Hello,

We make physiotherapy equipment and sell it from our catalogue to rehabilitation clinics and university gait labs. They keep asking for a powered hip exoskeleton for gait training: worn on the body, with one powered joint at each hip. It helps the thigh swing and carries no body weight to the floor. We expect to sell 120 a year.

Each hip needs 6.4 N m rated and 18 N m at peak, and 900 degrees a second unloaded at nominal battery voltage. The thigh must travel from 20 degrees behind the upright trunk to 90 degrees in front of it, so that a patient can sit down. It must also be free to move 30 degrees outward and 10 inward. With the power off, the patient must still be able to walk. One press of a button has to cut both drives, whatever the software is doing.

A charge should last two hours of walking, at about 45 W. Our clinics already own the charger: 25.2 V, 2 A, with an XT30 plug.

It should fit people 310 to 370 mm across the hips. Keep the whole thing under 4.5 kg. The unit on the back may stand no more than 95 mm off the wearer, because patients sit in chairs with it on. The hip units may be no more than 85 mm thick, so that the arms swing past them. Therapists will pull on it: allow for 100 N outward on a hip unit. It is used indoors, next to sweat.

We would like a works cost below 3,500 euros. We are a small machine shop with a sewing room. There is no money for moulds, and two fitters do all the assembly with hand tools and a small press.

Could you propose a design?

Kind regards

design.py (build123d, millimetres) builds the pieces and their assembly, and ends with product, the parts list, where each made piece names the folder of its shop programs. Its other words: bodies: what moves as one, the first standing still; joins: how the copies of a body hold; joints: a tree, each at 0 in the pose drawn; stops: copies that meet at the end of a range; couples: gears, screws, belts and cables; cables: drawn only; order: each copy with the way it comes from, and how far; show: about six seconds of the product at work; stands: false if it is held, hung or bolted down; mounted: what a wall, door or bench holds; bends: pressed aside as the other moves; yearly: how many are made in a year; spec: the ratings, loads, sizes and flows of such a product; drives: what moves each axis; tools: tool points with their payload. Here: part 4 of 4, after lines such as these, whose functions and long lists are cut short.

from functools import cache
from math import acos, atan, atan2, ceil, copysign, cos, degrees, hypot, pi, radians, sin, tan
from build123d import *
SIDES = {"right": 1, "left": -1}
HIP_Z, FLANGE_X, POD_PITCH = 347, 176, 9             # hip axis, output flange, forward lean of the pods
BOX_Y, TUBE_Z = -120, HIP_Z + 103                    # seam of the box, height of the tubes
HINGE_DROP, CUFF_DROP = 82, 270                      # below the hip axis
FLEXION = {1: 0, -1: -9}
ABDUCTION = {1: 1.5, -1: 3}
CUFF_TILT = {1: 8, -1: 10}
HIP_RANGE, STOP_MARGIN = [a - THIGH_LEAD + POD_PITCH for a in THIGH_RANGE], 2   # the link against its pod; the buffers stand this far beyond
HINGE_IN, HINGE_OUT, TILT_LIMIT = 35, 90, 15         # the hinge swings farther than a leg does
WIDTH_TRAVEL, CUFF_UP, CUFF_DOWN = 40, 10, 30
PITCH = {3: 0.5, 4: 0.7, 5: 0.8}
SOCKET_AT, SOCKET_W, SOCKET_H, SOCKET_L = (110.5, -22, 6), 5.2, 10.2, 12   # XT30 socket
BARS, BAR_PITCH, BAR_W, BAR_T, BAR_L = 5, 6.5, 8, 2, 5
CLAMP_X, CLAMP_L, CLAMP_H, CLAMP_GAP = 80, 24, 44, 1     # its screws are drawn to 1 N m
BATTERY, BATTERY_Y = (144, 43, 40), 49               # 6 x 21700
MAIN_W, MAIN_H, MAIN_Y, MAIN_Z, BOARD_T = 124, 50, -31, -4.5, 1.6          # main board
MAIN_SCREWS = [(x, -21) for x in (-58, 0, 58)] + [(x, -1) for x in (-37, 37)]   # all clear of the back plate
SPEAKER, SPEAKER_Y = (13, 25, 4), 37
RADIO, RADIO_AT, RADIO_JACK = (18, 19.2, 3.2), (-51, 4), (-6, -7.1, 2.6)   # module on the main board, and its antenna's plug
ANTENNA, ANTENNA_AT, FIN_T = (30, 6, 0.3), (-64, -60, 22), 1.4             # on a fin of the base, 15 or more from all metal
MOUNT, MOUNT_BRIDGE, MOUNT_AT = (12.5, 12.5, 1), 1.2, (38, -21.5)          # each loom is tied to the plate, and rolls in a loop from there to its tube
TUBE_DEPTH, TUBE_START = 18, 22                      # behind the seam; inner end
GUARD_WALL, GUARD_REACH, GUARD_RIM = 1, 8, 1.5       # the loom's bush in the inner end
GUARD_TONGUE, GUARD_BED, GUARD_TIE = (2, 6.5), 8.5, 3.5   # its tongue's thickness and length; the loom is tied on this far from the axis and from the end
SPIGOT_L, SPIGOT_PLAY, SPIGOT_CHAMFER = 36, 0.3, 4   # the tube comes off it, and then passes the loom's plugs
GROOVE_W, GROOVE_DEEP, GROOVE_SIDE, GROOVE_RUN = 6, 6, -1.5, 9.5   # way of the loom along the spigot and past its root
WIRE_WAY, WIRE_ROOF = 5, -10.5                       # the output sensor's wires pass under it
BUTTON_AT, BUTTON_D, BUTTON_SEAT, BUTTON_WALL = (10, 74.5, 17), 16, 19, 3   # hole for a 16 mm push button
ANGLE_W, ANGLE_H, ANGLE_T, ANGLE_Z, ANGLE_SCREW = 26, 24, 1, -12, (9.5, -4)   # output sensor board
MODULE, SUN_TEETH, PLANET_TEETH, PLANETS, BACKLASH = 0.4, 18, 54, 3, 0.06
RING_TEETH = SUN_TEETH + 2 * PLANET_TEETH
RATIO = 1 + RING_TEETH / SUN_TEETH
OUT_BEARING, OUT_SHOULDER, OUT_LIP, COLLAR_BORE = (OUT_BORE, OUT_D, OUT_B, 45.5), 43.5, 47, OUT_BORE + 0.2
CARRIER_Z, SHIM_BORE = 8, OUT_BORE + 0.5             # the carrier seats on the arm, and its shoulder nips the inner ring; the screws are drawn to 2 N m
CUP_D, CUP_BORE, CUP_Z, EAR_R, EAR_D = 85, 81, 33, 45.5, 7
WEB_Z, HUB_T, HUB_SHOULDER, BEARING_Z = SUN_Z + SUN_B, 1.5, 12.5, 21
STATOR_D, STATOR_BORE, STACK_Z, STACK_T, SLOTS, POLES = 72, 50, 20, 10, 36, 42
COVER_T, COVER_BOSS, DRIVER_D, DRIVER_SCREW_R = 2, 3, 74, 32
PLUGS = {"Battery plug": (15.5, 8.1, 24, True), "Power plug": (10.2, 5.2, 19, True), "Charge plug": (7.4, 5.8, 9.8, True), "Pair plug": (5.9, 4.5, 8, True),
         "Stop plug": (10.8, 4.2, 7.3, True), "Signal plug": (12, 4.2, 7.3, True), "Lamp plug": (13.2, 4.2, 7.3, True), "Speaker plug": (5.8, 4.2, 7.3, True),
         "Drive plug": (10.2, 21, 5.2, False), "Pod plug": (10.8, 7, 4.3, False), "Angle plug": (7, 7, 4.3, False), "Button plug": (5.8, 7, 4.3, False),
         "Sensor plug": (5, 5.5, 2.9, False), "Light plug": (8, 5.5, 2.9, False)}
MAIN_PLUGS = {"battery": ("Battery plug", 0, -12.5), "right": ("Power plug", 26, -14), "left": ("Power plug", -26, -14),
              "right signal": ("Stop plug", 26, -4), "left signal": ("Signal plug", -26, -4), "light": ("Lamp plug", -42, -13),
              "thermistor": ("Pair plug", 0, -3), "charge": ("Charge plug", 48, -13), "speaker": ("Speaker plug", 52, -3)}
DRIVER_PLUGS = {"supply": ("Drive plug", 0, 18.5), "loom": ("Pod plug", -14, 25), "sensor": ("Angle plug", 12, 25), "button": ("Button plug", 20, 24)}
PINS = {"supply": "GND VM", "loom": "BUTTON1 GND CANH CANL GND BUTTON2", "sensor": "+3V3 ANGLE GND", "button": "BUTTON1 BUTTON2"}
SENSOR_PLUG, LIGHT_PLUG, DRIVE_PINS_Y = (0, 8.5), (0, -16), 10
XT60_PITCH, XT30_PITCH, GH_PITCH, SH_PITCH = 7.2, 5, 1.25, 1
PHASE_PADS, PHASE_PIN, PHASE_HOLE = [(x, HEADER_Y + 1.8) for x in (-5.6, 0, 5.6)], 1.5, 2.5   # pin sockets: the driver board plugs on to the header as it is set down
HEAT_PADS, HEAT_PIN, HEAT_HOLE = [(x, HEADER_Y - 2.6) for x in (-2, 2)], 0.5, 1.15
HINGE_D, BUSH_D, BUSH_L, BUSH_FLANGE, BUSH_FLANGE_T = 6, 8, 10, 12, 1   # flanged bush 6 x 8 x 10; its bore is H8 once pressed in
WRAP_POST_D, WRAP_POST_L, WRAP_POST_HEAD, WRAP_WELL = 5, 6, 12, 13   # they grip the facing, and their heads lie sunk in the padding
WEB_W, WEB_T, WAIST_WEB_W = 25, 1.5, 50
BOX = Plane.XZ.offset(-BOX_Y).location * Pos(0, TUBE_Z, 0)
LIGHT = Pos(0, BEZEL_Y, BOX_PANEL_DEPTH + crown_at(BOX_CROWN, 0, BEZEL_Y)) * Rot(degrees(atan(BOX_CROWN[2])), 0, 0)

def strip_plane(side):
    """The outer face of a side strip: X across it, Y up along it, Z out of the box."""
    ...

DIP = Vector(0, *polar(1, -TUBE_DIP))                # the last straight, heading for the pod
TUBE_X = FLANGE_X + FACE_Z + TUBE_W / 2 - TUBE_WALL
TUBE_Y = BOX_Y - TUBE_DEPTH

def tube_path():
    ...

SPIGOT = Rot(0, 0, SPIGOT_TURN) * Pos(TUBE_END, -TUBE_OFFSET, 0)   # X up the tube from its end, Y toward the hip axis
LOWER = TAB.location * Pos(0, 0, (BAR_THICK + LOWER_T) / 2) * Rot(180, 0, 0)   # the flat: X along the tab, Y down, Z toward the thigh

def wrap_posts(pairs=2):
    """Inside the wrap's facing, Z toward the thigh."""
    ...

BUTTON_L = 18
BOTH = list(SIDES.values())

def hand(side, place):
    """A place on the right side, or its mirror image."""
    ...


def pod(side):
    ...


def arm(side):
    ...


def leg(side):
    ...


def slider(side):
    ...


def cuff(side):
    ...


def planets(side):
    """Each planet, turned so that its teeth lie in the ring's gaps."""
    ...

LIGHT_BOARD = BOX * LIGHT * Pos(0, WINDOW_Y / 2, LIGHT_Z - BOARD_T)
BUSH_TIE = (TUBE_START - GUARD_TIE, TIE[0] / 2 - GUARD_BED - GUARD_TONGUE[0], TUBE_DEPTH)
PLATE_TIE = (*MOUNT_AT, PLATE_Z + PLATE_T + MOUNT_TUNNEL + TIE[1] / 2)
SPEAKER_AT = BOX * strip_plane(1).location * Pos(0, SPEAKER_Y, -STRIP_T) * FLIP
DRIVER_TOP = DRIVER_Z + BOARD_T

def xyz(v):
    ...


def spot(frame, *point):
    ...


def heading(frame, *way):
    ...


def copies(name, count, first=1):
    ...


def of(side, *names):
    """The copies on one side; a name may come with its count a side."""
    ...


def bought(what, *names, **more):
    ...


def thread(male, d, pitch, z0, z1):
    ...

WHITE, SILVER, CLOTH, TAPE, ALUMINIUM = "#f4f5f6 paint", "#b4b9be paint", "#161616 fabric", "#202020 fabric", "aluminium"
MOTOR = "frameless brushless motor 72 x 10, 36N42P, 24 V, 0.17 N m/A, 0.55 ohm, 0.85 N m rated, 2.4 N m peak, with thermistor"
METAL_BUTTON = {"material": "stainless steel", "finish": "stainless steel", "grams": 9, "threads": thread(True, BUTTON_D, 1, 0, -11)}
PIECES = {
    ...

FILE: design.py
    **bought("crossed roller bearing CRBT405A 40x51x5", "Output bearing outer", "Output bearing inner", material="steel", finish="steel", grams=13),
    **bought(MOTOR, "Stator", material="steel", finish="copper", grams=115),
    **bought(MOTOR, "Rotor", material="steel", finish="blackened steel", grams=50),
    **bought("lithium-ion battery pack 6 x 21700, 21.6 V 95 Wh, with protection board, fuse and thermistor", "Battery", finish="blue plastic", grams=430),
    **bought("speaker 25 x 13, 8 ohm 1 W", "Speaker", finish="black plastic", grams=3),
    **bought("XT30 charging socket", "Charge socket", material="PA6", finish="#e0a020 plastic", grams=1),
    **bought("latching push button 16 mm, short body, normally open, 36 V 2 A", "Push button", **METAL_BUTTON),
    **bought("momentary push button 16 mm, short body, normally closed, 36 V 2 A", "Stop button", **METAL_BUTTON),
    **bought("radio module ESP32-S3-WROOM-1U, 3.3 V", "Radio module", finish="nickel", grams=2),
    **bought("self-adhesive flexible antenna 30 x 6, 2.4 GHz, on a 1.13 coaxial lead with U.FL plug", "Antenna", finish="black plastic", grams=0.5),
    **bought("cable tie 2.5 x 100", "Bush tie", "Plate tie", material="PA6", finish="black plastic"),
    **bought("self-adhesive cable tie mount 12.5 x 12.5", "Tie mount", material="ABS", finish="white plastic"),
    **bought("ring nut M16x1", "Button ring", material="brass", finish="nickel", grams=2, threads=thread(False, BUTTON_D, 1, -BUTTON_WALL, -BUTTON_WALL - 3)),
    **bought("X-ring AS568-032, 47.35 x 1.78, NBR 70 Shore A", "Output seal", material="rubber", finish="black rubber"),
    **bought("shim ring 47 x 50.8, picked from 0.10 to 0.30 in steps of 0.02", "Bearing shim", material="spring steel", finish="steel"),
    **bought(f"shim ring {SHIM_BORE} x {OUT_SHOULDER}, picked from 0.10 to 0.30 in steps of 0.02", "Carrier shim", material="spring steel", finish="steel"),
    **bought("flanged plain bush 6 x 8 x 10", "Hinge bush", material="phosphor bronze", finish="bronze"),
    **bought("flanged spacer sleeve 5.3 x 8 x 20, anodised", "Belt sleeve", material="aluminium 6061-T6", finish=ALUMINIUM),
    **bought("binding post M4, 5 x 6", "Wrap post", material="brass", finish="nickel", threads=thread(False, 4, PITCH[4], -WRAP_POST_L, 0)),
    **bought("self-adhesive foam pad 14 x 24 x 2", "Battery cushion", material="foam", finish="black rubber"),
    **bought("self-adhesive foam pad 30 x 20 x 2", "Link pad", material="foam", finish="black rubber"),
    **bought("side-release buckle 50 mm, adjustable at both ends", "Waist buckle", material="acetal (POM)", finish="black plastic", grams=22),
    **bought("side-release buckle 25 mm, adjustable at both ends", "Chest buckle", material="acetal (POM)", finish="black plastic", grams=8),
    **bought(f"ladder lock {WEB_W} mm", "Ladder lock", material="acetal (POM)", finish="black plastic", grams=4),
    **bought("pin header, three 1.5 mm power pins and two signal pins", "Motor plug", material="PA6", finish="black plastic", grams=1),
    **bought("board pin socket for a 1.5 mm pin, 20 A", "Phase socket", material="brass", finish="brass"),
    **bought("board pin socket for a 0.5 mm pin", "Thermistor socket", material="brass", finish="brass"),
    # Each of the connectors below is the board's socket with its cable's plug in it, as one piece
    **bought("XT60 upright male board connector, mated", "Battery plug", material="PA6", finish="#e0a020 plastic", grams=7),
    **bought("XT30 upright female board connector, mated", "Power plug", material="PA6", finish="#e0a020 plastic", grams=2),
    **bought("XT30 right-angle board connector, mated", "Drive plug", material="PA6", finish="#e0a020 plastic", grams=2),
    **bought("JST GH 6-way upright connector, mated", "Stop plug", material="PA6", finish="white plastic"),
    **bought("JST GH 7-way upright connector, mated", "Signal plug", material="PA6", finish="white plastic"),
    **bought("JST GH 8-way upright connector, mated", "Lamp plug", material="PA6", finish="white plastic"),
    **bought("JST GH 2-way upright connector, mated", "Speaker plug", material="PA6", finish="white plastic"),
    **bought("JST GH 6-way side connector, mated", "Pod plug", material="PA6", finish="white plastic"),
    **bought("JST GH 3-way side connector, mated", "Angle plug", material="PA6", finish="white plastic"),
    **bought("JST GH 2-way side connector, mated", "Button plug", material="PA6", finish="white plastic"),
    **bought("JST XH 2-way connector, mated", "Charge plug", material="PA6", finish="white plastic"),
    **bought("JST PH 2-way connector, mated", "Pair plug", material="PA6", finish="white plastic"),
    **bought("JST SH 3-way connector, mated", "Sensor plug", material="PA6", finish="white plastic"),
    **bought("JST SH 6-way connector, mated", "Light plug", material="PA6", finish="white plastic")}


BUTTONS = {1: "Stop button-1", -1: "Push button-1"}
DRIVER_SOCKETS, PIN_SOCKETS = [kind for kind, _, _ in DRIVER_PLUGS.values()], [("Phase socket", 3), ("Thermistor socket", 2)]

WRAP_PIECES = ("Thigh wrap", "Wrap facing", "Wrap lining", "Wrap binding", "Hook tape")


def side_bodies(word, s):
    gears, rings = of(s, ("Planet gear", PLANETS)), of(s, ("Planet bearing outer", PLANETS))
    return {
        f"{word} pod": of(s, "Hip tube", "Loom bush", "Bush tie", "Width pin", ("Tube screw", 2), ("Tube pin", 2), "Hip housing", "Output bearing outer", "Bearing shim", "Bearing retainer", "Ring gear", ("Ring screw", 4),
                          "Gear shield", "Stator", "Stator carrier", "Motor plug", ("Rotor bearing outer", 2), ("Cover screw", 4), "Driver board", *DRIVER_SOCKETS, *PIN_SOCKETS, ("Driver screw", 4),
                          ("Buffer", 2), "Pod shell", "Pod frame", "Pod panel", ("Pod insert", 4), ("Shell screw", 4), "Button ring", "Pod back", "Pod hooks", "Thrust washer", ("Back screw", 3),
                          "Angle board", "Sensor plug", ("Angle board insert", 2), ("Angle board screw", 2)) + [BUTTONS[s]],
        f"{word} rotor": of(s, "Rotor hub", "Rotor", "Sun gear", "Magnet holder", "Rotor magnet", ("Rotor bearing inner", 2)),
        f"{word} arm": of(s, "Planet carrier", "Carrier shim", "Output bearing inner", ("Planet pin", PLANETS), ("Planet bearing inner", PLANETS), "Output arm", "Output seal", ("Arm dowel", 2), ("Arm screw", 6), "Arm magnet",
                          "Hinge pin", "Hinge set screw", ("Hinge screw", 2), "Hinge shim", "Hinge washer", "Hinge end washer"),
        **{f"{word} planet {k + 1}": [gears[k], rings[k]] for k in range(PLANETS)},
        f"{word} link": of(s, "Upper link", ("Hinge bush", 2), "Lower link", ("Lap screw", 2), "Link pad"),
        f"{word} slider": of(s, "Slider", ("Slider washer", 2), ("Slider screw", 2), "Tilt pin", "Tilt set screw", ("Tilt screw", 2), ("Tilt washer", 2), ("Tilt end washer", 2)),
        f"{word} cuff": of(s, "Thigh shell", *WRAP_PIECES, ("Wrap post", 4), ("Wrap screw", 4))}


def joint(name, kind, on, moves, at, axis, **more):
    return {"name": name, "type": kind, "on": on, "moves": moves, "at": xyz(at), "axis": xyz(axis), **more}


def from_pose(limits, pose):
    return [v - pose for v in limits]


def side_joints(word, s):
    hip, across = pod(s).position, (1, 0, 0)
    return [
        joint(f"{word} width", "slide", "trunk", f"{word} pod", (s * CLAMP_X, TUBE_Y, TUBE_Z), (s, 0, 0), range=[0, WIDTH_TRAVEL], holds_by=of(s, "Clamp cap", "Hip tube")),
        joint(f"{word} hip", "hinge", f"{word} pod", f"{word} arm", hip, across, range=from_pose(HIP_RANGE, FLEXION[s])),
        joint(f"{word} motor", "hinge", f"{word} pod", f"{word} rotor", spot(pod(s), 0, 0, BEARING_Z), across),
        *[joint(f"{word} planet {k + 1}", "hinge", f"{word} arm", f"{word} planet {k + 1}", p.position, across) for k, p in enumerate(planets(s))],
        joint(f"{word} abduction", "hinge", f"{word} arm", f"{word} link", spot(arm(s), 0, -HINGE_DROP), heading(arm(s), -1, 0), range=from_pose((-HINGE_IN, HINGE_OUT), ABDUCTION[s]),
              after={f"{other} abduction": HINGE_OUT / 2 for other in SIDES if other != word},   # the other leg makes way
              holds_by=of(s, "Hinge shim", "Upper link")),
        joint(f"{word} length", "slide", f"{word} link", f"{word} slider", slider(s).position, heading(leg(s), 0, -1), range=[-CUFF_UP, CUFF_DOWN], holds_by=of(s, "Slider", "Lower link")),
        joint(f"{word} tilt", "hinge", f"{word} slider", f"{word} cuff", slider(s).position, heading(slider(s), 0, 0, 1), range=from_pose((-TILT_LIMIT, TILT_LIMIT), CUFF_TILT[s]),
              holds_by=of(s, ("Tilt washer", 2), "Thigh shell")[1:])]


def side_stops(word, s):
    upper, lower = of(s, ("Slider screw", 2))
    ends = [("width", at, of(s, "Width pin", "Clamp saddle")) for at in (0, WIDTH_TRAVEL)]
    ends += [("abduction", at, of(s, "Upper link", "Output arm")) for at in from_pose((-HINGE_IN, HINGE_OUT), ABDUCTION[s])]
    ends += [("length", at, [screw, *of(s, "Lower link")]) for at, screw in ((-CUFF_UP, upper), (CUFF_DOWN, lower))]
    ends += [("tilt", at, of(s, "Thigh shell", "Slider")) for at in from_pose((-TILT_LIMIT, TILT_LIMIT), CUFF_TILT[s])]
    return [{"joint": f"{word} {name}", "at": at, "between": pair} for name, at, pair in ends]


def side_couples(word, s):
    gears = of(s, ("Planet gear", PLANETS))
    return [{"follows": f"{word} motor", "drive": f"{word} hip", "ratio": RATIO, "between": [*of(s, "Sun gear"), gears[0]], "planet": True},
            *[{"follows": f"{word} planet {k + 1}", "drive": f"{word} hip", "ratio": -RING_TEETH / PLANET_TEETH, "between": [g, *of(s, "Ring gear")], "planet": True} for k, g in enumerate(gears)]]


def each(how, these, those):
    """Joins: every copy to the one other, or copy by copy."""
    return [[a, b, how] for a, b in zip(these, those if len(those) > 1 else those * len(these))]


def side_joins(s):
    pairs = {"press": [("Width pin", "Hip tube"), ("Output bearing inner", "Planet carrier"), (("Planet pin", 3), "Planet carrier"), (("Planet bearing inner", 3), ("Planet pin", 3)),
                       (("Planet bearing outer", 3), ("Planet gear", 3)), ("Sun gear", "Rotor hub"), (("Rotor bearing inner", 2), "Rotor hub"), (("Tube pin", 2), "Hip housing"),
                       (("Tube pin", 2), "Hip tube"), (("Arm dowel", 2), "Planet carrier"), (("Hinge bush", 2), "Upper link"),
                       (("Pod insert", 4), "Pod shell"), (("Angle board insert", 2), "Pod back")],   # the knurled inserts, in the box too, are melted in
             "glue": [("Stator", "Stator carrier"), ("Rotor", "Rotor hub"), (("Rotor bearing outer", 2), "Stator carrier"), ("Magnet holder", "Rotor hub"), ("Rotor magnet", "Magnet holder"),
                      ("Arm magnet", "Output arm"), (("Buffer", 2), "Hip housing"), ("Pod frame", "Pod shell"),
                      ("Pod hooks", "Pod back"), ("Gear shield", "Hip housing"), ("Link pad", "Upper link"), ("Motor plug", "Stator carrier"),
                      (("Hinge screw", 2), "Hinge pin"), (("Tilt screw", 2), "Tilt pin")],   # thread lock; all screws of housing, gearing, arm and lap take it too
             "snap": [("Pod panel", "Pod frame")],
             "solder": [*[(socket, "Driver board") for socket in DRIVER_SOCKETS + PIN_SOCKETS], ("Sensor plug", "Angle board")],
             "sew": [("Wrap facing", "Thigh wrap"), ("Wrap lining", "Thigh wrap"), ("Wrap binding", "Wrap facing"), ("Wrap binding", "Wrap lining"), ("Hook tape", "Wrap lining"),
                     ("Strap hem", "Side strap")],       # each seam goes through all layers
             "tie": [("Bush tie", "Loom bush"), ("Plate tie", "Tie mount"),
                     ("Side strap", "Ladder lock"), ("Lock loop", "Ladder lock")]}   # each wound round its bar, as in the buckles
    return [j for how, items in pairs.items() for a, b in items for j in each(how, of(s, a), of(s, b))]


MAIN_SOCKETS = [f"{kind}-{2 if name == 'left' else 1}" for name, (kind, _, _) in MAIN_PLUGS.items()]
TRUNK_JOINS = [
    *each("press", copies("Box insert", 6), ["Box shell-1"]), *each("press", copies("Plate insert", 2), ["Box base-1"]), *each("press", copies("Clinch nut", 4), ["Back plate-1"]),
    *each("glue", copies("Battery cushion", 2), ["Battery-1"]), *each("glue", copies("Tie mount", 2), ["Back plate-1"]), ["Antenna-1", "Box base-1", "glue"],
    *each("glue", ["Box frame-1", "Side strip right-1", "Side strip left-1", "Charge socket-1"], ["Box shell-1"]),
    *each("glue", ["Speaker-1", "Light bezel-1", "Light window-1"], ["Side strip right-1", "Box panel-1", "Light bezel-1"]), *each("glue", copies("Light pipe", BARS), ["Light window-1"]),
    ["Box panel-1", "Box frame-1", "snap"], ["Light plug-1", "Light board-1", "solder"], *each("solder", [*MAIN_SOCKETS, "Radio module-1"], ["Main board-1"]),
    ["Pad backing-1", "Belt stiffener-1", "sew"], *each("glue", ["Pad backing-1", "Pad lining-1"], ["Lumbar pad-1"]),
    *each("sew", ["Belt-1", "Belt binding-1", "Belt stiffener-1", "Harness binding-1"], ["Belt lining-1"]),
    *each("sew", ["Belt-1", "Belt binding-1", *[c for s in BOTH for c in of(s, "Belt panel", "Seam tape", "Hip stay", "Flap loops", "Side strap", "Waist strap")]], ["Belt facing-1"]),
    *each("sew", ["Harness-1", "Harness binding-1", "Window binding-1"], ["Harness lining-1"]),
    *each("sew", ["Harness-1", "Harness binding-1", "Window binding-1", "Harness patch-1", *[c for s in BOTH for c in of(s, "Yoke seam", "Chest strap", "Lock loop")]], ["Harness facing-1"]),
    *each("tie", copies("Waist strap", 2), ["Waist buckle-1"]), *each("tie", copies("Chest strap", 2), ["Chest buckle-1"])]


# ---------------------------------------------------------------- cables
def laid(d, corners, body):
    """Stations of a cable along straight runs, each corner rounded to a little over three diameters."""
    points, r = [Vector(c) for c in corners], 3.2 * d
    ways = [(b - a).normalized() for a, b in zip(points, points[1:])]
    stations = [(points[0], ways[0])]
    for p, a, b in zip(points[1:], ways, ways[1:]):
        reach = r * tan(radians(a.get_angle(b) / 2))
        stations += [(p - a * reach, a), (p + b * reach, b)]
    return [[body, xyz(p), xyz(way)] for p, way in stations + [(points[-1], ways[-1])]]


def cable(d, colour, *stretches):
    return {"d": d, "finish": f"{colour} rubber", "through": [station for stretch in stretches for station in stretch]}


def in_frame(frame, *points, side=1):
    return [spot(frame, side * p[0], *p[1:]) for p in points]


def main_socket(name, aside=0):
    kind, x, y = MAIN_PLUGS[name]
    return (x + aside, MAIN_Y + y, MAIN_Z + BOARD_T + PLUGS[kind][2])


def above(point, z):
    return (*point[:2], z)


def pin_at(name, net, pitch):
    nets = PINS[name].split()
    return ((len(nets) - 1) / 2 - nets.index(net)) * pitch


def into_driver(name, net=None, reach=5):
    """The last run of a wire to its pin of a socket, or of a cable to the socket's middle: the same in both pods."""
    kind, x, y = DRIVER_PLUGS[name]
    _, length, high, _ = PLUGS[kind]
    aside = pin_at(name, net, XT30_PITCH if name == "supply" else GH_PITCH) if net else 0
    return [(x + aside, y + length / 2 + out, DRIVER_TOP + high / 2) for out in (reach, 0)]


POWER_D, SIGNAL_D, THIN_D, FINE_D, COAX_D = 1.8, 2.6, 1, 0.6, 1.13
# Size, colour; socket and place on the main board; socket and net on the driver; lane across the groove and outward in the tube;
# height over the bush's tongue; reach and depth of the turn between the plate's tie and the plug; height over the driver.
LOOM = [(POWER_D, "red", ("right", XT30_PITCH / 2), ("supply", "VM"), -1.5, 3.9, 0.9, (51, 24), 5.4),
        (POWER_D, "black", ("right", -XT30_PITCH / 2), ("supply", "GND"), 1.5, 3.9, 0.9, (53.5, 26.5), 5.4),
        (SIGNAL_D, "grey", ("right signal", 0), ("loom", None), 0, 1.1, 2.9, (48, 26), 0)]


def loom(word, s):
    """From the main board to the plate's tie, in a rolling loop to the bush's tie, through tube and spigot to the driver board."""
    cables, path, flip = [], tube_path(), lambda v: Vector(s * v.X, v.Y, v.Z)
    for d, colour, source, target, across, out, bed, (reach, depth), over in LOOM:
        up, aside, start = GROOVE_SIDE + s * across, s * across * 0.63, main_socket(*source)
        on_bush, on_plate = (bed - GUARD_BED, TUBE_DEPTH + aside), (PLATE_TIE[1] + BUSH_TIE[1] + GUARD_BED - bed, PLATE_TIE[2] + MOUNT_BRIDGE / 2 + aside)
        turn = TUBE_START - GUARD_TONGUE[1] - 3.2 * d
        slack = laid(d, in_frame(BOX, start, above(start, depth), (reach, start[1], depth), (reach, *on_plate), (turn, *on_plate), (turn, *on_bush), (BUSH_TIE[0], *on_bush), side=s), "trunk")
        lane = [[f"{word} pod", *slack[-1][1:]], [f"{word} pod", xyz(spot(BOX, s * (TUBE_START + GUARD_REACH), *on_bush)), [s, 0, 0]]]
        for edge in path.order_edges()[1::2]:
            for t in (0, 0.5, 1):
                way = edge % t
                outward = way.cross(Vector(0, 0, 1)).normalized()
                lane.append([f"{word} pod", xyz(flip(edge @ t + outward * out + outward.cross(way) * up)), xyz(flip(way))])
        z = TUBE_X - FLANGE_X + out
        x, y, _ = spot(SPIGOT, -3.2 * d, -up)
        rise = in_frame(pod(s), tuple(spot(SPIGOT, SPIGOT_L, -up, z)), (x, y, z), (x, y, DRIVER_TOP + over), side=s)
        cables.append(cable(d, colour, slack[:-1], lane, laid(d, rise + in_frame(pod(s), *into_driver(*target, 6 if over else 4 if s > 0 else 13)), f"{word} pod")))
    return cables


SENSOR_LANE, SERVICE_LOOP = 50, (34, 3, 10)          # over the housing; reach and depths of the loop that lets the pod's back be lifted off and unplugged


def pod_leads(word, s):
    """The button and the output sensor, each in a slack loop to its own socket; phases and thermistor from the stator to its header."""
    (x, y, z), coil, runs = BUTTON_AT, STACK_Z + STACK_T + 2, []
    for colour, net, k in (("white", "BUTTON1", 1), ("yellow", "BUTTON2", -1)):
        end = into_driver("button", net)
        runs.append((THIN_D, colour, [(s * x, y - BUTTON_L, z - k), (s * x, 52.5, z - k), (32 + k, 52.5, z - k), (32 + k, 45, end[0][2]), *end]))
    edge, low, floor = SENSOR_PLUG[1] + PLUGS["Sensor plug"][1] / 2, ANGLE_Z + ANGLE_T + 1.5, WIRE_ROOF - 2
    for colour, net in (("red", "+3V3"), ("green", "ANGLE"), ("black", "GND")):
        k, end = pin_at("sensor", net, SH_PITCH), into_driver("sensor", net)
        reach, near, far = SERVICE_LOOP
        slack = [(k, floor), (k, near - s * k), (s * reach + k, near - s * k), (s * reach + k, far + s * k), (k, far + s * k), (k, end[0][2] + 0.4)]
        runs.append((FINE_D, colour, [(k, edge, low), (k, edge + 3, low), (k, edge + 8, floor), *[(along, SENSOR_LANE, depth) for along, depth in slack], *end]))
    runs += [(d, colour, [(*pad, coil), (*pad, CUP_Z + COVER_T / 2)]) for d, colours, pads in ((1.4, ("blue", "green", "yellow"), PHASE_PADS), (FINE_D, ("white", "white"), HEAT_PADS))
             for colour, pad in zip(colours, pads)]
    return [cable(d, colour, laid(d, in_frame(pod(s), *points), f"{word} pod")) for d, colour, points in runs]


def box_leads():
    runs, pack = [], BATTERY_Y - BATTERY[1] / 2
    for colour, k in (("red", 1), ("black", -1)):
        end = main_socket("battery", k * XT60_PITCH / 2)
        runs.append((2.6, colour, [(end[0], pack, 20), (end[0], pack - 34, 20), (end[0], pack - 50, 30), above(end, 30), end]))
        end = main_socket("thermistor", k)
        runs.append((THIN_D, "white", [(k, pack, 15), above(end, 15), end]))
        back, y, z = SOCKET_AT[0] + 0.5 - SOCKET_L, SOCKET_AT[1] + 2.5 * k, SOCKET_AT[2]
        end = main_socket("charge", 1.25 * k)
        runs.append((1.2, colour, [(back, y, z), (back - 4, y, z), (back - 4, y - 7, 18 - k), above(end, 18 - k), end]))
        cone, end, lane = BOX.inverse() * SPEAKER_AT, main_socket("speaker", k * GH_PITCH / 2), CLAMP_H / 2 + 2.6
        runs.append((THIN_D, colour, [tuple(spot(cone, 0, 8 - k, SPEAKER[2] + t)) for t in (0, 6)] + [(CLAMP_X + 10, lane, 29 + 0.8 * k), (62 + k, lane, 29 + 0.8 * k), (62 + k, -lane, 29), above(end, 10 - k), end]))
    board, edge = BOX.inverse() * LIGHT_BOARD, LIGHT_PLUG[1] - PLUGS["Light plug"][1] / 2
    for k in range(BARS + 1):
        aside = k - BARS / 2
        end = main_socket("light", GH_PITCH * aside)
        runs.append((FINE_D, "blue" if k else "red", [tuple(spot(board, aside, edge - t, z)) for t, z in ((0, -1.5), (1.5, -1.5), (8 + k, -7))]
                     + [(end[0] + 4, MAIN_Y + 4 - aside, 36), (end[0] + 2, MAIN_Y + 2 - aside / 2, 14), above(end, 11), end]))
    jack = (RADIO_AT[0] + RADIO_JACK[0], MAIN_Y + RADIO_AT[1] + RADIO_JACK[1], MAIN_Z + BOARD_T + RADIO_JACK[2])
    x, y, z = ANTENNA_AT
    runs.append((COAX_D, "black", [jack, (jack[0], jack[1] - 7, jack[2]), (x, jack[1] - 9, z), (x, y + ANTENNA[2], z)]))
    return [cable(d, colour, laid(d, in_frame(BOX, *points), "trunk")) for d, colour, points in runs]


# ---------------------------------------------------------------- order of assembly
def put(names, way=None, travel=40):
    return {"put": names if isinstance(names, list) else [names], **({"from": xyz(way), "travel": travel} if way is not None else {})}


def in_place(how, *names):
    return [{"put": [name], "in_place": how} for name in names]


def group(name, steps, way, travel):
    return [{"group": name, "steps": steps}, put(f"@{name}", way, travel)]


REAR, FORE, UP = Vector(0, -1, 0), Vector(0, 1, 0), Vector(0, 0, 1)


def arm_steps(word, s):
    """The pin comes from the rear with its screw; shim and washers are threaded on its front end, and the set screw is tightened last."""
    pin, down, (fore, rear) = heading(arm(s), 1, 0), heading(leg(s), 0, -1), of(s, ("Hinge screw", 2))
    bushes = [{"put": [bush], "path": [xyz(-pin * way * (BUSH_L - 0.5)), xyz(-down * 30)]} for bush, way in zip(of(s, ("Hinge bush", 2)), (1, -1))]
    return [put(of(s, "Output arm")), *group(f"{word} link", [put(of(s, "Upper link")), *bushes], down, 30),
            *group(f"{word} pin", [put(of(s, "Hinge pin")), put(rear, -pin * s)], -pin * s, 45), *[put(of(s, name), pin * s) for name in ("Hinge shim", "Hinge washer", "Hinge end washer")],
            put(fore, pin * s), put(of(s, "Hinge set screw"), (-s, 0, 0)), put(of(s, "Output seal"), (s, 0, 0))]


def pod_steps(word, s):
    out, top = Vector(s, 0, 0), heading(pod(s), 0, 1)
    one = lambda name, way=None, travel=40: put(of(s, name), way, travel)
    bearings = lambda kind, n: [list(pair) for pair in zip(of(s, (f"{kind} bearing outer", n)), of(s, (f"{kind} bearing inner", n)))]
    rotor = [one("Rotor hub"), one("Sun gear", -out), one("Rotor", out)]
    driver = [one("Driver board"), put(of(s, *DRIVER_SOCKETS), out), put(of(s, *PIN_SOCKETS), -out)]
    motor = [one("Stator carrier"), *[put(pair, -out) for pair in reversed(bearings("Rotor", 2))], one("Stator", -out), one("Motor plug", out), *group(f"{word} rotor", rotor, -out, 40),
             one("Magnet holder", out), one("Rotor magnet", out)]
    shell = [one("Pod shell"), one(("Pod insert", 4), -out), put(BUTTONS[s], top), {**one("Button ring"), "path": [xyz(-top * 16), xyz(-out * 40)]}, one("Pod frame", out)]
    back = [one("Pod back"), one("Thrust washer", out), one(("Angle board insert", 2), out), *group(f"{word} sensor", [one("Angle board"), one("Sensor plug", out)], out, 40), one(("Angle board screw", 2), out)]
    steps = [one("Hip housing"), put(of(s, "Output bearing outer", "Output bearing inner"), out), one("Bearing shim", out), one("Bearing retainer", out), one("Ring gear", out),
             one(("Ring screw", 4), -out), *group(f"{word} carrier", [one("Planet carrier"), one(("Arm dowel", 2), -out), one("Carrier shim", -out)], out, 40)]
    for k, (gear, pair) in enumerate(zip(of(s, ("Planet gear", PLANETS)), bearings("Planet", PLANETS))):
        steps += group(f"{word} planet {k + 1}", [put(gear), put(pair, -out)], out, 40)
    return steps + [
        one(("Planet pin", PLANETS), out), one("Gear shield", out), *group(f"{word} motor", motor, out, 50), one(("Cover screw", 4), out), *group(f"{word} driver", driver, out, 20), one(("Driver screw", 4), out),
        one(("Buffer", 2), -out), *group(f"{word} arm", arm_steps(word, s), -out, 40), one(("Arm screw", 6), -out), one("Arm magnet", -out),
        one("Hip tube", -DIP, 45), one(("Tube pin", 2), out), one(("Tube screw", 2), -out), *group(f"{word} pod shell", shell, out, 70), one(("Shell screw", 4), -out),
        *group(f"{word} pod back", back, -out, 40), one(("Back screw", 3), -out), one("Pod hooks", -out), one("Pod panel", out)]   # button and sensor are plugged and unplugged through the open frame


def leg_steps(word, s):
    one = lambda name, way=None, travel=40: put(of(s, name), way, travel)
    ahead, across = heading(slider(s), 1, 0), heading(slider(s), 0, 0, 1)
    inward, thigh = heading(leg(s) * hand(s, LOWER), 0, 0, 1), heading(cuff(s), 0, 0, 1)
    layers = [one("Thigh wrap"), *[one(name, thigh, 150) for name in ("Wrap facing", "Wrap lining", "Hook tape")], *in_place("wound", *of(s, "Wrap binding"))]
    posts = [put(copy, heading(cuff(s) * place, 0, 0, way), 20) for name, way in (("Wrap post", 1), ("Wrap screw", -1)) for copy, place in zip(of(s, (name, 4)), wrap_posts())]
    ends = [put(copy, across * way) for name in ("Tilt washer", "Tilt end washer", "Tilt screw") for copy, way in zip(of(s, (name, 2)), (1, -1))]
    shell = [one("Thigh shell"), one("Slider", ahead), one("Tilt pin", across), *ends, one("Tilt set screw", ahead),
             *group(f"{word} wrap", layers, heading(cuff(s), 0, -1), 20), *posts]
    return [one("Lower link", -inward), one(("Lap screw", 2), -inward), one("Link pad", inward),
            *group(f"{word} cuff", shell, -ahead, 20), one(("Slider washer", 2), ahead), one(("Slider screw", 2), ahead)]


def order():
    """The looms are drawn through the tubes before these go on their spigots."""
    strip = {s: heading(BOX * strip_plane(s).location, 0, 0, 1) for s in BOTH}
    light = heading(BOX * LIGHT, 0, 0, 1)
    chassis = [put("Back plate-1"), put(copies("Clinch nut", 4), REAR), put(copies("Clamp saddle", 2), REAR), put(copies("Clamp screw", 8), FORE), put(copies("Clamp cap", 2), REAR),
               put(copies("Tie mount", 2), REAR)]
    shell = [put("Box shell-1"), put(copies("Box insert", 6), FORE), *group("grille", [put("Side strip right-1"), put("Speaker-1", -strip[1])], strip[1], 20), put("Side strip left-1", strip[-1]),
             put("Charge socket-1", (1, 0, 0)), put("Box frame-1", REAR)]
    panel = [put("Box panel-1"), put("Light bezel-1", -light), put("Light window-1", light), put(copies("Light pipe", BARS), light),
             *group("light board", [put("Light board-1"), put("Light plug-1", -light)], -light, 20), put(copies("Light board screw", 2), -light)]
    buckled = lambda name: group(f"{name.lower()} straps", [put(f"{name} buckle-1"), *in_place("threaded", *copies(f"{name} strap", 2))], FORE, 100)
    harness = [put("Harness-1"), put("Harness facing-1", UP, 400), put("Harness lining-1", -UP, 400), put(["Harness patch-1", *copies("Yoke seam", 2)], REAR),
               *in_place("wound", "Harness binding-1", "Window binding-1"), put(copies("Ladder lock", 2), FORE), *in_place("threaded", *copies("Lock loop", 2)), *buckled("Chest")]
    belt = [put("Belt-1"), *[put(of(s, "Hip stay"), (s, 0, 0)) for s in BOTH], put("Belt facing-1", UP, 250), put("Belt lining-1", UP, 250),
            *[put(of(s, name), (s, 0, 0), 150) for s in BOTH for name in ("Belt panel", "Seam tape", "Flap loops")], *in_place("wound", "Belt binding-1"),
            *[put(f"{name}-1", FORE) for name in ("Belt stiffener", "Pad backing", "Lumbar pad", "Pad lining")], *group("harness", harness, UP, 60), *buckled("Waist"),
            *in_place("threaded", "Side strap right-1", "Side strap left-1"), put(copies("Strap hem", 2), REAR)]
    return [put("Box base-1"), put(copies("Plate insert", 2), REAR), *group("main board", [put("Main board-1"), put([*MAIN_SOCKETS, "Radio module-1"], REAR)], REAR, 40),
            put(copies("Main board screw", len(MAIN_SCREWS)), REAR), put("Antenna-1", REAR), *group("chassis", chassis, REAR, 50), put(copies("Plate screw", 2), REAR),
            *[step for word, s in SIDES.items() for step in group(f"{word} hip", pod_steps(word, s), (s, 0, 0), 110)],
            *[{"put": of(s, "Loom bush"), "path": [[-s * (GUARD_REACH + 1), 0, 0], xyz(REAR * 60)]} for s in BOTH], put(copies("Width pin", 2), REAR, 60),
            *in_place("tied", *copies("Bush tie", 2), *copies("Plate tie", 2)),
            put("Battery-1", REAR, 50), put(copies("Battery cushion", 2), REAR), put(copies("Battery strap", 2), REAR, 50), put(copies("Battery screw", 4), REAR),
            *group("box shell", shell, REAR, 60), put(copies("Box screw", 6), FORE), *group("box panel", panel, REAR, 30),
            *group("belt", belt, FORE, 260), put(copies("Belt sleeve", 4), FORE), put(copies("Belt screw", 4), FORE),
            *[step for word, s in SIDES.items() for step in leg_steps(word, s)]]


def stride(right, left, seconds, sway=0):
    """Hip angles against the pods, and how far the thighs stand outward."""
    angles = {"right": right, "left": left}
    return {"move": {k: v for word, s in SIDES.items() for k, v in ((f"{word} hip", angles[word] - FLEXION[s]), (f"{word} abduction", sway))}, "seconds": seconds}


def both(items):
    return [item for word, s in SIDES.items() for item in items(word, s)]


RATED, PEAK, SPEED, PACK_VOLTS = 6.4, 18, 900, 21.6      # the motor's 0.85 and 2.4 N m and 1200 rpm unloaded, through 8:1 at 95%

product = {
    "name": "Powered hip exoskeleton",
    "yearly": 120,
    "pieces": PIECES,
    "bodies": {"trunk": ["Box base-1"], **dict(both(lambda word, s: side_bodies(word, s).items()))},
    "joins": TRUNK_JOINS + both(lambda word, s: side_joins(s)),
    "joints": both(side_joints),
    "stops": both(side_stops),
    "couples": both(side_couples),
    "bends": [of(s, soft, "Lower link") for s in BOTH for soft in ("Side strap", "Strap hem")] + [[soft, "Thigh shell-1"] for soft in of(-1, *WRAP_PIECES)],
    "drives": [{"joint": f"{word} hip", "by": of(s, "Stator", "Rotor"), "rated": RATED, "peak": PEAK, "speed": SPEED, "brake": False} for word, s in SIDES.items()],
    "tools": [{"on": of(s, "Thigh shell")[0], "at": xyz(cuff(s).position), "payload_kg": 2} for s in BOTH],
    # Rails: the pack gives 21.6 V, 20 A peak, behind its own protection and fuse. On the main board two switches in series pass it on as the drive rail,
    # and a converter, fed by pack or charger, makes 3.3 V, 0.5 A for controller, radio, inertial sensor, speaker and lights. The charging socket brings 25.2 V, 2 A
    # through a switch that the controller, woken by the charger, closes only while the pack's temperature and both voltages are right; a flat pack first gets 50 mA.
    # Each motor: three half bridges on its driver board, fed by the red and black wires of its tube; phases and thermistor reach the board through the pin header.
    # The bridges chop: 14 A in the winding at peak torque is 108 W, or 5 A from the rail at a standstill and 9.5 A at 300 degrees a second; each driver draws 10 A at most.
    # Each rotor encoder is a chip on that board; each output encoder is on the angle board, whose three wires go to the driver. There is no brake and no fan.
    # The grey cable of each tube carries CAN and the pod's button. The left button is power: it closes and stays in, and while it is open the pack gives only leakage.
    # The right button is the stop, and opens when pressed: both switches of the drive rail are held on by a current through both buttons, so a press or a broken
    # or grounded core opens them, whatever the software does, and they stay open until the power has been switched off and on.
    "cables": box_leads() + both(loom) + both(pod_leads),
    "order": order(),
    "show": [{"light": True, "seconds": 0.4}, stride(45, -12, 0.8), stride(-12, 45, 1), stride(45, -12, 1), stride(-12, 45, 1), stride(75, 0, 1.2, 10), stride(FLEXION[1], FLEXION[-1], 0.9)],
    "stands": False,
    "mounted": copies("Belt sleeve", 4),                 # it is worn: the wearer holds the belt, and the belt its sleeves
    "spec": {"grams": 3300,
             "volts": PACK_VOLTS, "watts": 45, "run_hours": 2,
             "loads": [*[{"joint": f"{word} hip", "newton_metres": PEAK} for word in SIDES],
                       {"on": "Thigh shell-1", "newtons": round(1000 * PEAK / CUFF_DROP), "way": [0, 1, 0]},      # the thigh at peak torque
                       {"on": "Hip housing right-1", "newtons": 100, "way": [1, 0, 0]}]}}                        # a hand that spreads the pods
